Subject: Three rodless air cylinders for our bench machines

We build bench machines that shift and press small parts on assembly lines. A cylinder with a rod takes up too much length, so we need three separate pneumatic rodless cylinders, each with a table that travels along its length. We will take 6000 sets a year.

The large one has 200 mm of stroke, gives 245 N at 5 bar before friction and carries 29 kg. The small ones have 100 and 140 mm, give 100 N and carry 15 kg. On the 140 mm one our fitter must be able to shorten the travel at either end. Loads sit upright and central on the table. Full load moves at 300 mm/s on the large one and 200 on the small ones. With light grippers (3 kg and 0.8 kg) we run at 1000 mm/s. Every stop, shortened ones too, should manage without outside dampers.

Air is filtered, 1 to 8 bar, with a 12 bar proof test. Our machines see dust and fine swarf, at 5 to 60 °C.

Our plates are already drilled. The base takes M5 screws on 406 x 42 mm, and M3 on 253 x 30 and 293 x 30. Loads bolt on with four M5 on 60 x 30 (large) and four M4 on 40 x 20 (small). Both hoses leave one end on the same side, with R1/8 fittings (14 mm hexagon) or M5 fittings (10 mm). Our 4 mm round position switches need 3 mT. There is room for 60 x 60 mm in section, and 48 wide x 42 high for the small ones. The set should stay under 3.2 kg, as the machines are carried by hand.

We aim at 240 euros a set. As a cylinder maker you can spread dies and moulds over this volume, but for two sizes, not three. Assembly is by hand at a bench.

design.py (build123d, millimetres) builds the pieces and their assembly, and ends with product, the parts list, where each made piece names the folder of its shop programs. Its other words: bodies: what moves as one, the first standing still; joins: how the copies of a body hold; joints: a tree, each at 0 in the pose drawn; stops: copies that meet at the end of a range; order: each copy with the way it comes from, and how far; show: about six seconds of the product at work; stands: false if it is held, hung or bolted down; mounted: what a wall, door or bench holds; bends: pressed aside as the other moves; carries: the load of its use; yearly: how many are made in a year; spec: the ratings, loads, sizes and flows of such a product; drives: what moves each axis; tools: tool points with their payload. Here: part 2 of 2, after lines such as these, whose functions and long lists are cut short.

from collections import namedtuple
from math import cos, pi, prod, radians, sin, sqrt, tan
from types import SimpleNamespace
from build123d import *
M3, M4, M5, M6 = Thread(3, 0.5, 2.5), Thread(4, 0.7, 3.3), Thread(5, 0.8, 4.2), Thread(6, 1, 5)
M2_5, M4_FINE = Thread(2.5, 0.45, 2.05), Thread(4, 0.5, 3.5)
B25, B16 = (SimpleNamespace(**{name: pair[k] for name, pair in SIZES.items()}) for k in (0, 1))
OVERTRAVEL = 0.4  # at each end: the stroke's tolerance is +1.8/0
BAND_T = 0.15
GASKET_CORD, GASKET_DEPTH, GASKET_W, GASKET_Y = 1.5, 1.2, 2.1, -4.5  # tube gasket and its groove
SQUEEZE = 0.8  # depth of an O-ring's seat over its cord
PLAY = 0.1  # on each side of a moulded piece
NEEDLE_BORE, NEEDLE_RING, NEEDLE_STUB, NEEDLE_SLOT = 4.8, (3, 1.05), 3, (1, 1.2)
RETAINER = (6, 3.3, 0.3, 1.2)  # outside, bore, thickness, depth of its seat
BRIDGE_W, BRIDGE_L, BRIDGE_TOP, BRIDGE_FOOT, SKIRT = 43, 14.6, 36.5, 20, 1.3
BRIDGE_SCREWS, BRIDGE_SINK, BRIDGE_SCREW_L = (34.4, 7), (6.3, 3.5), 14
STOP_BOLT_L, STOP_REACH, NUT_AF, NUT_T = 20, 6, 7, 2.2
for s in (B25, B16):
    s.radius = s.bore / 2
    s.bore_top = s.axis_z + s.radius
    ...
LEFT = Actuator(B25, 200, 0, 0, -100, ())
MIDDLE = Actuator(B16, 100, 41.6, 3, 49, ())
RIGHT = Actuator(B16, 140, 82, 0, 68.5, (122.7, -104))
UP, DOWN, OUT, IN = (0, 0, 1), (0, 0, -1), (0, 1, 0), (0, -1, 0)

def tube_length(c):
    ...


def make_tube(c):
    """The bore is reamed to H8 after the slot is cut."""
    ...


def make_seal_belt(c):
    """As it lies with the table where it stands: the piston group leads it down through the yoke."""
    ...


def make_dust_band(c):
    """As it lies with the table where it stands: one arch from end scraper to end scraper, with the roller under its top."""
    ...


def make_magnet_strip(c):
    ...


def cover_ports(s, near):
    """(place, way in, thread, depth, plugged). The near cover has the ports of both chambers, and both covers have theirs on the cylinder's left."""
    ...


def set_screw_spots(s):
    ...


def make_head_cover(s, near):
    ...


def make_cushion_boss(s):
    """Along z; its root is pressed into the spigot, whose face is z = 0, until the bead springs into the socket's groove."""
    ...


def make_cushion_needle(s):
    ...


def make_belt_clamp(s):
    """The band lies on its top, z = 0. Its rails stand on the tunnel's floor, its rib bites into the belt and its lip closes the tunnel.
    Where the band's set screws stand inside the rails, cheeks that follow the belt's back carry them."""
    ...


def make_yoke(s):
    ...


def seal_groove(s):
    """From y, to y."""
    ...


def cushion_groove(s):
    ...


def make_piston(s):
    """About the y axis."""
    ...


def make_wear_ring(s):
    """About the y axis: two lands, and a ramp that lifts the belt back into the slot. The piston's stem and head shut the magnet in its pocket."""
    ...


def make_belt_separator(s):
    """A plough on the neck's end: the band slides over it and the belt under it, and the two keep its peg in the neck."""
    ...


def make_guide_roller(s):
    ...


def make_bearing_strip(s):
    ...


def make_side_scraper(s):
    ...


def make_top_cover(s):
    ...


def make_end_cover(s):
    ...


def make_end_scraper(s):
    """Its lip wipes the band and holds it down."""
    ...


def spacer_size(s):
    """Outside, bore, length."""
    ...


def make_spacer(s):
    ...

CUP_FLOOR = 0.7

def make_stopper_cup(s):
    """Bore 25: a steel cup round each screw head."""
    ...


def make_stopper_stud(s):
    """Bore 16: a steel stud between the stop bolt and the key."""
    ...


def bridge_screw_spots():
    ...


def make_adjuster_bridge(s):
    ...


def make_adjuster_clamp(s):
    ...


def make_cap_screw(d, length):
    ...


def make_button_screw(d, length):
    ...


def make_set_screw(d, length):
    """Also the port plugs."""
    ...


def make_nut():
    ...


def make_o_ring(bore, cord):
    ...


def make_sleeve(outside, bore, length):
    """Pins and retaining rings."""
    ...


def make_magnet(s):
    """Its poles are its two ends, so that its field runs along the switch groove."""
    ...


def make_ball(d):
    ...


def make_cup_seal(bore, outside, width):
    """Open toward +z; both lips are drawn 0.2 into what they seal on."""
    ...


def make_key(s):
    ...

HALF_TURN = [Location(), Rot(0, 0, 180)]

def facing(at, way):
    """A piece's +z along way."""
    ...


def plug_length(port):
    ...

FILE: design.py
def layout(c):
    """Places of one cylinder's copies, by kind; of two ends the far one comes first."""
    s, base = c.size, Pos(c.x, c.y, 0)
    table, axis = base * Pos(0, c.table, 0), Pos(0, 0, s.axis_z)
    covers = [base * turn * Pos(0, tube_length(c) / 2, 0) for turn in HALF_TURN]
    halves = [table * turn for turn in HALF_TURN]
    ends = [half * Pos(0, s.yoke_l / 2, 0) for half in halves]
    needles = [cover * facing((front * s.cover_w / 2, s.needle_y, s.axis_z), (-front, 0, 0)) for cover, front in zip(covers, (-1, 1))]
    plugs = [(cover * facing(at, tuple(-v for v in way)) * Pos(0, 0, -0.5), way == UP) for cover, near in zip(covers, (False, True)) for at, way, _, _, shut in cover_ports(s, near) if shut]
    screw_x, screw_z = s.end_screw[:2]
    on_screws = lambda y: [end * facing((x, y, screw_z), OUT) for end in ends for x in (-screw_x, screw_x)]
    spacer_l = spacer_size(s)[2]
    adjusters = [base * Pos(0, y, 0) * turn for y, turn in zip(c.adjusters, HALF_TURN)]
    return {
        "base": [base],
        "magnet strip": [base * turn * Pos((s.recess_w - s.magnet_strip[0]) / 2, 0, s.seat_z) for turn in HALF_TURN],
        "far cover": covers[:1],
        "near cover": covers[1:],
        "cover screw": [cover * facing((x, s.cover_l - s.tie_sink[1], z), OUT) for cover in covers for x, z in s.ties],
        "tube gasket": [cover * facing((0, GASKET_Y, s.axis_z), OUT) for cover in covers],
        "passage ring": [cover * facing((front * s.passage[0], SQUEEZE * s.passage_ring[1] / 2, s.passage[1]), OUT) for cover, front in zip(covers, (-1, 1))],
        "boss": [cover * facing((0, -s.spigot_l, s.axis_z), IN) for cover in covers],
        "boss gasket": [cover * facing((0, s.boss_root - s.spigot_l - SQUEEZE * s.boss_ring[1] / 2, s.axis_z), IN) for cover in covers],
        "needle": needles,
        "needle ring": [needle * Pos(0, 0, sum(s.needle_body) / 2) for needle in needles],
        "retainer": [needle * Pos(0, 0, RETAINER[3] - RETAINER[2]) for needle in needles],
        "plug": [place for place, bottom in plugs if not bottom],
        "bottom plug": [place for place, bottom in plugs if bottom],
        "ball": [covers[0] * Pos(-s.passage[0], s.port_y, s.duct_d / 2 + 0.4)],
        "belt clamp": [cover * Pos(0, 0, s.seat_z) for cover in covers],
        "set screw": [cover * Pos(x, y, s.seat_z + s.set_screw[1] + (BAND_T if x else 0)) for cover in covers for x, y in set_screw_spots(s)],
        "table": [table],
        "halves": halves,
        "piston": [half * axis for half in halves],
        "piston seal": [half * facing((0, seal_groove(s)[0], s.axis_z), OUT) for half in halves],
        "cushion seal": [half * facing((0, cushion_groove(s)[0], s.axis_z), OUT) for half in halves],
        "magnet": [half * facing((s.stem_d / 2 + PLAY / 2, s.magnet_y, s.axis_z), (1, 0, 0)) for half in halves],
        "spring pin": [half * facing((-s.cross_pin[1] / 2, s.pin_y, s.axis_z - s.cross_pin[2]), (1, 0, 0)) for half in halves],
        "roller": [table * facing((0, 0, s.roller_z), (1, 0, 0))],
        "roller pin": [table * facing((-s.roller_pin[1] / 2, 0, s.roller_z), (1, 0, 0))],
        "ends": ends,
        "key": [end * Pos(0, 0, screw_z) for end in ends],
        "spacer": on_screws(0),
        "cup": on_screws(spacer_l),
        "stud": [end * facing((0, s.key[2], screw_z), OUT) for end in ends],
        "end screw": on_screws(spacer_l + (CUP_FLOOR if s is B25 else 0)),
        "bridge": adjusters,
        "wedge": [adjuster * turn for adjuster in adjusters for turn in HALF_TURN],
        "bridge screw": [adjuster * Pos(x, y, BRIDGE_TOP - BRIDGE_SINK[1]) for adjuster in adjusters for x, y in bridge_screw_spots()],
        "stop bolt": [adjuster * facing((0, STOP_BOLT_L - STOP_REACH - BRIDGE_L / 2, screw_z), OUT) for adjuster in adjusters],
        "lock nut": [adjuster * facing((0, -BRIDGE_L / 2, screw_z), IN) for adjuster in adjusters],
    }


def placed(piece, kind, *cylinders):
    return [place * piece for c in cylinders for place in layout(c)[kind]]


if __name__ == "__main__":
    SMALL = (MIDDLE, RIGHT)
    assembly = Compound(children=[
        *placed(make_tube(LEFT), "base", LEFT),  # Tube 25x200
        *placed(make_seal_belt(LEFT), "base", LEFT),  # Seal belt 25x200
        *placed(make_dust_band(LEFT), "base", LEFT),  # Dust band 25x200
        *placed(make_magnet_strip(LEFT), "magnet strip", LEFT),  # Magnet strip 25x200
        *placed(make_head_cover(B25, near=False), "far cover", LEFT),  # Far head cover 25
        *placed(make_head_cover(B25, near=True), "near cover", LEFT),  # Near head cover 25
        *placed(make_cap_screw(B25.tie_thread.d, B25.tie_length), "cover screw", LEFT),  # Cover screw 25
        *placed(make_o_ring(B25.bore - 2 * GASKET_CORD, GASKET_CORD), "tube gasket", LEFT),  # Tube gasket 25
        *placed(make_o_ring(*B25.passage_ring), "passage ring", LEFT),  # Passage O-ring 25
        *placed(make_cushion_boss(B25), "boss", LEFT),  # Cushion boss 25
        *placed(make_o_ring(*B25.boss_ring), "boss gasket", LEFT),  # Boss gasket 25
        *placed(make_cushion_needle(B25), "needle", LEFT),  # Cushion needle 25
        *placed(make_o_ring(*NEEDLE_RING), "needle ring", LEFT),  # Needle O-ring 25
        *placed(make_sleeve(*RETAINER[:3]), "retainer", LEFT),  # Retaining ring 25
        *placed(make_set_screw(B25.port[0].d, plug_length(B25.port)), "plug", LEFT),  # Port plug 25
        *placed(make_set_screw(B25.bottom_port[0].d, plug_length(B25.bottom_port)), "bottom plug", LEFT),  # Bottom plug 25
        *placed(make_ball(B25.duct_d), "ball", LEFT),  # Ball 25
        *placed(make_belt_clamp(B25), "belt clamp", LEFT),  # Belt clamp 25
        *placed(make_set_screw(B25.set_screw[0].d, B25.set_screw[1]), "set screw", LEFT),  # Set screw 25
        *placed(make_yoke(B25), "table", LEFT),  # Yoke 25
        *placed(make_piston(B25), "piston", LEFT),  # Piston 25
        *placed(make_wear_ring(B25), "piston", LEFT),  # Wear ring 25
        *placed(make_cup_seal(B25.piston_seal[0], B25.bore, B25.piston_seal[1]), "piston seal", LEFT),  # Piston seal 25
        *placed(make_cup_seal(B25.boss_d, *B25.cushion_seal), "cushion seal", LEFT),  # Cushion seal 25
        *placed(make_magnet(B25), "magnet", LEFT),  # Magnet 25
        *placed(make_sleeve(B25.cross_pin[0], 0.6 * B25.cross_pin[0], B25.cross_pin[1]), "spring pin", LEFT),  # Spring pin 25
        *placed(make_belt_separator(B25), "halves", LEFT),  # Belt separator 25
        *placed(make_guide_roller(B25), "roller", LEFT),  # Guide roller 25
        *placed(make_sleeve(B25.roller_pin[0], 0, B25.roller_pin[1]), "roller pin", LEFT),  # Roller pin 25
        *placed(make_bearing_strip(B25), "halves", LEFT),  # Bearing strip 25
        *placed(make_side_scraper(B25), "halves", LEFT),  # Side scraper 25
        *placed(make_top_cover(B25), "table", LEFT),  # Top cover 25
        *placed(make_end_cover(B25), "ends", LEFT),  # End cover 25
        *placed(make_end_scraper(B25), "ends", LEFT),  # End scraper 25
        *placed(make_key(B25), "key", LEFT),  # Key 25
        *placed(make_spacer(B25), "spacer", LEFT),  # Spacer 25
        *placed(make_stopper_cup(B25), "cup", LEFT),  # Stopper 25
        *placed(make_button_screw(B25.end_screw[2].d, B25.end_screw[3]), "end screw", LEFT),  # Button screw 25
        *placed(make_tube(MIDDLE), "base", MIDDLE),  # Tube 16x100
        *placed(make_seal_belt(MIDDLE), "base", MIDDLE),  # Seal belt 16x100
        *placed(make_dust_band(MIDDLE), "base", MIDDLE),  # Dust band 16x100
        *placed(make_magnet_strip(MIDDLE), "magnet strip", MIDDLE),  # Magnet strip 16x100
        *placed(make_tube(RIGHT), "base", RIGHT),  # Tube 16x140
        *placed(make_seal_belt(RIGHT), "base", RIGHT),  # Seal belt 16x140
        *placed(make_dust_band(RIGHT), "base", RIGHT),  # Dust band 16x140
        *placed(make_magnet_strip(RIGHT), "magnet strip", RIGHT),  # Magnet strip 16x140
        *placed(make_head_cover(B16, near=False), "far cover", *SMALL),  # Far head cover 16
        *placed(make_head_cover(B16, near=True), "near cover", *SMALL),  # Near head cover 16
        *placed(make_cap_screw(B16.tie_thread.d, B16.tie_length), "cover screw", *SMALL),  # Cover screw 16
        *placed(make_o_ring(B16.bore - 2 * GASKET_CORD, GASKET_CORD), "tube gasket", *SMALL),  # Tube gasket 16
        *placed(make_o_ring(*B16.passage_ring), "passage ring", *SMALL),  # Passage O-ring 16
        *placed(make_cushion_boss(B16), "boss", *SMALL),  # Cushion boss 16
        *placed(make_o_ring(*B16.boss_ring), "boss gasket", *SMALL),  # Boss gasket 16
        *placed(make_cushion_needle(B16), "needle", *SMALL),  # Cushion needle 16
        *placed(make_o_ring(*NEEDLE_RING), "needle ring", *SMALL),  # Needle O-ring 16
        *placed(make_sleeve(*RETAINER[:3]), "retainer", *SMALL),  # Retaining ring 16
        *placed(make_set_screw(B16.port[0].d, plug_length(B16.port)), "plug", *SMALL),  # Port plug 16
        *placed(make_set_screw(B16.bottom_port[0].d, plug_length(B16.bottom_port)), "bottom plug", *SMALL),  # Bottom plug 16
        *placed(make_ball(B16.duct_d), "ball", *SMALL),  # Ball 16
        *placed(make_belt_clamp(B16), "belt clamp", *SMALL),  # Belt clamp 16
        *placed(make_set_screw(B16.set_screw[0].d, B16.set_screw[1]), "set screw", *SMALL),  # Set screw 16
        *placed(make_yoke(B16), "table", *SMALL),  # Yoke 16
        *placed(make_piston(B16), "piston", *SMALL),  # Piston 16
        *placed(make_wear_ring(B16), "piston", *SMALL),  # Wear ring 16
        *placed(make_cup_seal(B16.piston_seal[0], B16.bore, B16.piston_seal[1]), "piston seal", *SMALL),  # Piston seal 16
        *placed(make_cup_seal(B16.boss_d, *B16.cushion_seal), "cushion seal", *SMALL),  # Cushion seal 16
        *placed(make_magnet(B16), "magnet", *SMALL),  # Magnet 16
        *placed(make_sleeve(B16.cross_pin[0], 0.6 * B16.cross_pin[0], B16.cross_pin[1]), "spring pin", *SMALL),  # Spring pin 16
        *placed(make_belt_separator(B16), "halves", *SMALL),  # Belt separator 16
        *placed(make_guide_roller(B16), "roller", *SMALL),  # Guide roller 16
        *placed(make_sleeve(B16.roller_pin[0], 0, B16.roller_pin[1]), "roller pin", *SMALL),  # Roller pin 16
        *placed(make_bearing_strip(B16), "halves", *SMALL),  # Bearing strip 16
        *placed(make_side_scraper(B16), "halves", *SMALL),  # Side scraper 16
        *placed(make_top_cover(B16), "table", *SMALL),  # Top cover 16
        *placed(make_end_cover(B16), "ends", MIDDLE),  # End cover 16
        *placed(make_end_cover(B16), "ends", RIGHT),  # Khaki end cover 16
        *placed(make_end_scraper(B16), "ends", *SMALL),  # End scraper 16
        *placed(make_key(B16), "key", *SMALL),  # Key 16
        *placed(make_spacer(B16), "spacer", *SMALL),  # Spacer 16
        *placed(make_stopper_stud(B16), "stud", *SMALL),  # Stopper 16
        *placed(make_button_screw(B16.end_screw[2].d, B16.end_screw[3]), "end screw", *SMALL),  # Button screw 16
        *placed(make_adjuster_bridge(B16), "bridge", RIGHT),  # Adjuster bridge
        *placed(make_adjuster_clamp(B16), "wedge", RIGHT),  # Adjuster clamp
        *placed(make_cap_screw(M3.d, BRIDGE_SCREW_L), "bridge screw", RIGHT),  # Adjuster screw
        *placed(make_set_screw(M4.d, STOP_BOLT_L), "stop bolt", RIGHT),  # Stop bolt
        *placed(make_nut(), "lock nut", RIGHT),  # Lock nut
    ])


# ---- The product

PAINT, BRIGHT = "#8f9184 paint", "#d9dadb anodised aluminium"
MAGNET_DENSITY = 0.0075  # g/mm3


def folder(name):
    return name.lower().replace(" ", "_")


def made(name, material, finish, **more):
    return {name: {"folder": folder(name), "material": material, "finish": finish, **more}}


def male(thread, z0, z1):
    return [{"male": True, "d": thread.d, "pitch": thread.pitch, "from": [0, 0, z0], "to": [0, 0, z1]}]


def pieces_of_size(s):
    n, large = s.bore, s is B25
    acetal, rubber = ("acetal (POM)", "#e9e6da plastic"), {"material": "rubber NBR", "finish": "black rubber"}
    o_ring = lambda bore, cord: {"bought": f"ORING {bore:g}x{cord:g}", **rubber}
    plug = lambda port, name: {"bought": f"hexagon socket plug {name} with sealant coat", "material": "steel", "finish": "zinc steel", "threads": male(port[0], 0, -plug_length(port))}
    needle_seat = lambda front: [{"male": False, "d": M4_FINE.d, "pitch": M4_FINE.pitch, "from": [front * (s.cover_w / 2 - s.needle_body[1] - 1.4), s.needle_y, s.axis_z],
                                  "to": [front * (s.cover_w / 2 - s.needle_thread_end - 1.5), s.needle_y, s.axis_z]}]
    return {
        **made(f"Far head cover {n}", "aluminium A380", PAINT, threads=needle_seat(-1)),
        **made(f"Near head cover {n}", "aluminium A380", PAINT, threads=needle_seat(1)),
        **made(f"Cushion boss {n}", *acetal),
        **made(f"Cushion needle {n}", "free-cutting steel 11SMnPb30", "nickel", threads=male(M4_FINE, s.needle_body[1] + 1, s.needle_thread_end)),
        **made(f"Belt clamp {n}", "PBT-GF30", "#a9aa9c plastic"),
        **made(f"Yoke {n}", "aluminium 6063-T6", BRIGHT),
        **made(f"Piston {n}", "aluminium 6061-T6", "aluminium"),
        **made(f"Wear ring {n}", *acetal),
        **made(f"Belt separator {n}", *acetal),
        **made(f"Guide roller {n}", *acetal),
        **made(f"Bearing strip {n}", *acetal),
        **made(f"Side scraper {n}", "PA6", "dark grey plastic"),
        **made(f"Top cover {n}", "stainless steel 304", "#a7a59c stainless steel"),
        **made(f"End cover {n}", "acetal (POM)", "#9a9c88 plastic"),
        **made(f"End scraper {n}", "rubber NBR", "black rubber"),
        **made(f"Spacer {n}", "stainless steel 303", "stainless steel"),
        **made(f"Stopper {n}", "free-cutting steel 11SMnPb30", "nickel"),
        f"Cover screw {n}": {"bought": f"ISO4762 M{s.tie_thread.d}x{s.tie_length}", "finish": "zinc steel"},
        f"Button screw {n}": {"bought": f"ISO7380 M{s.end_screw[2].d}x{s.end_screw[3]}", "finish": "zinc steel"},
        f"Set screw {n}": {"bought": f"ISO4026 M{s.set_screw[0].d}x{s.set_screw[1]}", "finish": "zinc steel" if large else "blackened steel"},
        f"Tube gasket {n}": o_ring(s.bore - 2 * GASKET_CORD, GASKET_CORD),
        f"Passage O-ring {n}": o_ring(*s.passage_ring),
        f"Boss gasket {n}": o_ring(*s.boss_ring),
        f"Needle O-ring {n}": o_ring(*NEEDLE_RING),
        f"Retaining ring {n}": {"bought": f"self-locking push-in retaining ring for a {RETAINER[0]} bore", "material": "spring steel", "finish": "blackened steel"},
        f"Port plug {n}": plug(s.port, "R1/8" if large else "M5"),
        f"Bottom plug {n}": plug(s.bottom_port, "R1/16" if large else "M5"),
        f"Ball {n}": {"bought": f"BALL {s.duct_d}"},
        f"Piston seal {n}": {"bought": f"pneumatic cup seal {n} x {s.piston_seal[0]} x {s.piston_seal[1]} NBR", **rubber},
        f"Cushion seal {n}": {"bought": f"pneumatic cushion seal {s.boss_d} x {s.cushion_seal[0]} x {s.cushion_seal[1]} NBR", **rubber},
        f"Magnet {n}": {"bought": "block magnet N42 {} x {} x {}, magnetised along its length".format(*s.magnet), "material": "sintered NdFeB", "finish": "nickel",
                        "grams": round(MAGNET_DENSITY * prod(s.magnet), 2)},
        f"Spring pin {n}": {"bought": f"spring pin ISO 8752 {s.cross_pin[0]} x {s.cross_pin[1]}", "material": "spring steel", "finish": "blackened steel"},
        f"Roller pin {n}": {"bought": f"ISO2338 {s.roller_pin[0]}x{s.roller_pin[1]}"},
        f"Key {n}": {"bought": f"round-ended parallel key DIN 6885-{3 if large else 1} A {s.key[0]} x {s.key[2]} x {s.key[1]}", "material": "steel C45", "finish": "blackened steel"},
    }


def model(c):
    return f"{c.size.bore}x{c.stroke}"


def pieces_of_stroke(c):
    return {
        **made(f"Tube {model(c)}", "aluminium 6063-T6", BRIGHT),
        # The belt is a straight extrusion that only bends elastically as it is threaded
        **made(f"Seal belt {model(c)}", "TPU", "#c9b47a plastic", set=True),
        **made(f"Dust band {model(c)}", "stainless spring steel 301", "#9d9a92 stainless steel", flexible=True),
        f"Magnet strip {model(c)}": {"bought": "self-adhesive rubber magnet strip {} x {}".format(*c.size.magnet_strip), "material": "rubber", "finish": "black rubber"},
    }


def names(c):
    """Gives the copies of a piece that belong to one cylinder: names(c)("Piston", 2)."""
    def copies(piece, count=1):
        if piece in ("Tube", "Seal belt", "Dust band", "Magnet strip"):
            return [f"{piece} {model(c)}-{k + 1}" for k in range(count)]
        if piece == "End cover" and c is RIGHT:
            return [f"Khaki end cover 16-{k + 1}" for k in range(count)]
        return [f"{piece} {c.size.bore}-{k + 1 + count * (c is RIGHT)}" for k in range(count)]
    return copies


def stoppers(c):
    return names(c)("Stopper", 4 if c.size is B25 else 2)


def moving(c):
    of = names(c)
    pairs = ("Piston", "Wear ring", "Piston seal", "Cushion seal", "Magnet", "Spring pin", "Belt separator", "Bearing strip", "Side scraper", "End cover", "End scraper", "Key")
    return [*of("Yoke"), *of("Roller pin"), *of("Top cover"), *(n for piece in pairs for n in of(piece, 2)), *of("Spacer", 4), *of("Button screw", 4), *stoppers(c)]


def travel(c):
    """From the near stop to the far stop, counted from where the table stands."""
    if c.adjusters:
        clear = BRIDGE_L / 2 + STOP_REACH + c.size.table_l / 2
        return [round(c.adjusters[1] + clear - c.table, 1), round(c.adjusters[0] - clear - c.table, 1)]
    return [round(end * (c.stroke / 2 + OVERTRAVEL) - c.table, 1) for end in (-1, 1)]


def stops(c):
    of = names(c)
    pairs = zip(stoppers(c), ("Stop bolt-1", "Stop bolt-2")) if c.adjusters else zip(of("Piston", 2), of("Far head cover") + of("Near head cover"))
    return [{"joint": f"stroke {model(c)}", "at": at, "between": list(pair)} for at, pair in zip(reversed(travel(c)), pairs)]


def joins(c):
    of = names(c)
    covers, (yoke,) = of("Far head cover") + of("Near head cover"), of("Yoke")
    pressed = [*zip(of("Cushion boss", 2), covers), *zip(of("Retaining ring", 2), covers), (*of("Ball"), covers[0]),
               *zip(of("Spring pin", 2), of("Piston", 2)), *((n, yoke) for n in of("Spring pin", 2) + of("Belt separator", 2)),
               *zip(of("Key", 2), of("End cover", 2)), *((n, of("End cover", 2)[k // 2]) for k, n in enumerate(of("Spacer", 4)))]
    return [[*pair, "press"] for pair in pressed] + [[strip, *of("Tube"), "glue"] for strip in of("Magnet strip", 2)]


def bends(c):
    """The travelling group leads the belt down and the band up wherever it stands."""
    of = names(c)
    belt = of("Yoke") + [n for piece in ("Piston", "Wear ring", "Piston seal", "Cushion seal", "Belt separator") for n in of(piece, 2)]
    band = of("Yoke") + of("Guide roller") + of("Roller pin") + [n for piece in ("Belt separator", "End cover", "End scraper", "Key") for n in of(piece, 2)]
    return [[*of("Seal belt"), n] for n in belt] + [[*of("Dust band"), n] for n in band]


def put(copies, way=None, distance=0):
    return {"put": copies if isinstance(copies, list) else [copies], **({"from": list(way), "travel": distance} if way else {})}


def order(c):
    """One cylinder, greased, built aside and laid on the bench. The button screws go in with thread-locking compound, and the set screws take 0.1 N m.
    The end covers shut the strips into the carriage before it is carried; an adjuster slides on with its clamps hanging on slack screws, and is tightened in its place."""
    s, of, m = c.size, names(c), model(c)
    left, length = (-1, 0, 0), tube_length(c)
    plugs, bottom_plugs = of("Port plug", 4), of("Bottom plug", 3)
    half = lambda copies, k: copies[k * len(copies) // 2:(k + 1) * len(copies) // 2]
    groups, carriage, covers, ends = [], [], [], []
    for k, (end, out) in enumerate((("far", OUT), ("near", IN))):
        back, one = tuple(-v for v in out), lambda piece: of(piece, 2)[k]
        cups, studs = (half(stoppers(c), k), []) if s is B25 else ([], half(stoppers(c), k))
        groups += [
            {"group": f"{end} needle {m}", "steps": [put(one("Cushion needle")), put(one("Needle O-ring"), left, 8)]},
            {"group": f"{end} cover {m}", "steps": [
                put(of(f"{end.title()} head cover")), put(one("Tube gasket"), back, 10), put(one("Passage O-ring"), back, 15), put(one("Boss gasket"), back, 15),
                put(one("Cushion boss"), back, 15), put(f"@{end} needle {m}", left, 30), put(one("Retaining ring"), left, 5),
                *([put(plugs[2:], out, 10), put(bottom_plugs[1:], DOWN, 10)] if k else [put(plugs[0], left, 10), put(plugs[1], out, 10), put(bottom_plugs[:1] + of("Ball"), DOWN, 10)])]},
            {"group": f"{end} wear ring {m}", "steps": [put(one("Wear ring")), put(one("Magnet"), out, 8)]},
            {"group": f"{end} piston {m}", "steps": [put(one("Piston")), put(one("Piston seal"), out, 10), put(one("Cushion seal"), out, 10), put(f"@{end} wear ring {m}", back, 50)]},
            {"group": f"{end} end cover {m}", "steps": [
                put(one("End cover")), put(half(of("Spacer", 4), k) + studs, back, 8), put([one("Key"), one("End scraper")], back, 8)]}]
        carriage += [put(one("Belt separator"), out, 30), put(f"@{end} piston {m}", out, 40), put(one("Spring pin"), left, 35)]
        covers += [put(f"@{end} cover {m}", out, 45), put(half(of("Cover screw", 6), k), out, 40), put(one("Belt clamp"), out, 35)]
        ends += [{"put": [f"@{end} end cover {m}"], "path": [[0, 3 * out[1], 0], [0, 0, 25]]}, *([put(cups, out, 8)] if cups else []), put(half(of("Button screw", 4), k), out, 14)]
    adjusters = []
    for k, out in enumerate((OUT, IN)[:len(c.adjusters)]):
        groups.append({"group": f"adjuster {k + 1}", "steps": [
            put(f"Adjuster bridge-{k + 1}"), put(f"Stop bolt-{k + 1}", out, 25), put(f"Lock nut-{k + 1}", (0, -out[1], 0), 10),
            *(step for j in (2 * k, 2 * k + 1) for step in (put(f"Adjuster clamp-{j + 1}", DOWN, 10), put([f"Adjuster screw-{2 * j + i}" for i in (1, 2)], UP, 20)))]})
        adjusters.append(put(f"@adjuster {k + 1}", out, 60))
    return [
        *groups,
        {"group": f"roller {m}", "steps": [put(of("Guide roller")), put(of("Roller pin"), left, 15)]},
        {"group": f"carriage {m}", "steps": [put(of("Yoke")), put(f"@roller {m}", UP, 20), put(of("Bearing strip", 2) + of("Side scraper", 2), OUT, s.table_l), *carriage,
                                             {"put": of("Seal belt"), "in_place": "threaded"}, {"put": of("Dust band"), "in_place": "threaded"},
                                             put(of("Top cover"), OUT, s.table_l), *ends]},
        {"group": f"cylinder {m}", "steps": [
            put(of("Tube")), put(of("Magnet strip", 2), UP, 10), put(f"@carriage {m}", OUT if c.table > 0 else IN, length + 2 * s.cover_l), *adjusters, *covers,
            put(of("Set screw", 2 * len(set_screw_spots(s))), UP, 10)]},
        put(f"@cylinder {m}", UP, 70)]


def thrust(c, bar):
    return round(pi * c.size.radius**2 * bar / 10)


def flows(c):
    """From each open port to the mouth of its chamber's cushion boss."""
    s, half = c.size, tube_length(c) / 2
    return [{"of": "air", "bar": MOST_BAR, "bore": s.duct_d - 0.8, "in": [c.x - s.cover_w / 2 + 1, c.y - half - s.port_y, z],
             "out": [c.x, c.y + end * (half - s.spigot_l - s.boss_l + 1), s.axis_z]} for z, end in zip(s.port_z, (-1, 1))]


CYLINDERS = (LEFT, MIDDLE, RIGHT)
RATED_BAR, MOST_BAR = 5, 8
PAYLOAD = {25: 29, 16: 15}

product = {
    "name": "Rodless air cylinders, bore 25 x 200, bore 16 x 100 and bore 16 x 140 with stroke adjusters",
    "yearly": 6000,
    "pieces": {
        **pieces_of_size(B25), **pieces_of_size(B16), **{name: piece for c in CYLINDERS for name, piece in pieces_of_stroke(c).items()},
        "Khaki end cover 16": {"folder": "end_cover_16", "material": "acetal (POM)", "finish": "#968c5c plastic"},
        **made("Adjuster bridge", "aluminium 6061-T6", BRIGHT),
        **made("Adjuster clamp", "aluminium 6063-T6", BRIGHT),
        "Adjuster screw": {"bought": f"ISO4762 M3x{BRIDGE_SCREW_L}", "finish": "zinc steel"},  # class 12.9, tightened to 1.2 N m
        "Stop bolt": {"bought": f"ISO4026 M4x{STOP_BOLT_L}", "finish": "blackened steel"},
        "Lock nut": {"bought": "ISO4035 M4", "finish": "zinc steel"},
    },
    "bodies": {"frame": names(LEFT)("Tube"), **{f"table {model(c)}": moving(c) for c in CYLINDERS}, **{f"roller {model(c)}": names(c)("Guide roller") for c in CYLINDERS}},
    "joins": [join for c in CYLINDERS for join in joins(c)],
    # The third table runs between its adjusters as they stand; with both against the head covers and their bolts drawn back it has all 140 mm.
    "joints": [
        *({"name": f"stroke {model(c)}", "type": "slide", "on": "frame", "moves": f"table {model(c)}", "at": [c.x, c.y + c.table, c.size.axis_z], "axis": [0, 1, 0], "range": travel(c)} for c in CYLINDERS),
        *({"name": f"roller {model(c)}", "type": "hinge", "on": f"table {model(c)}", "moves": f"roller {model(c)}", "at": [c.x, c.y + c.table, c.size.roller_z], "axis": [1, 0, 0]} for c in CYLINDERS)],
    "stops": [stop for c in CYLINDERS for stop in stops(c)],
    "bends": [pair for c in CYLINDERS for pair in bends(c)],
    # Air comes from outside valves to the two open ports of each near cover; nothing is electric.
    # Top speed and full payload don't go together, and outside throttles set the speed. An air cushion takes 2 J in bore 25 (29 kg at 350 mm/s, 3.5 kg at 1000)
    # and 0.55 J in bore 16 (15 kg at 250 mm/s, 1 kg at 1000).
    # A stop bolt outside the cushion, as at the third table's near end, is a hard stop that friction holds with 1.9 kN: it takes 0.07 J (15 kg at 100 mm/s, 3.5 kg at 200).
    "drives": [{"joint": f"stroke {model(c)}", "by": names(c)("Tube") + names(c)("Piston", 2)[:1], "rated": thrust(c, RATED_BAR), "peak": thrust(c, MOST_BAR), "speed": 1000} for c in CYLINDERS],
    "tools": [{"on": names(c)("Yoke")[0], "at": [c.x, c.y + c.table, c.size.table_h], "payload_kg": PAYLOAD[c.size.bore]} for c in CYLINDERS],
    "carries": [{"on": names(c)("Yoke"), "newtons": round(9.81 * PAYLOAD[c.size.bore])} for c in CYLINDERS],
    "order": [step for c in CYLINDERS for step in order(c)],
    "show": [
        {"move": {f"stroke {model(LEFT)}": travel(LEFT)[1]}, "seconds": 1.5},
        {"move": {f"stroke {model(c)}": travel(c)[0] for c in (MIDDLE, RIGHT)}, "seconds": 2},
        {"move": {f"stroke {model(c)}": 0 for c in CYLINDERS}, "seconds": 2.5}],
    # At work each cylinder is bolted down through its head covers.
    "stands": False,
    "mounted": [n for c in CYLINDERS for n in names(c)("Far head cover") + names(c)("Near head cover")],
    "spec": {
        "grams": 1580 + 550 + 680,
        "flows": [flow for c in CYLINDERS for flow in flows(c)],
        "loads": [{"in": names(c)("Tube")[0], "bar": MOST_BAR} for c in CYLINDERS],
        "mates": [[names(c)("Yoke")[0], f"M{c.size.load_holes[2].d}"] for c in CYLINDERS] + [[names(c)("Near head cover")[0], "M5"] for c in (MIDDLE, RIGHT)],
    },
}
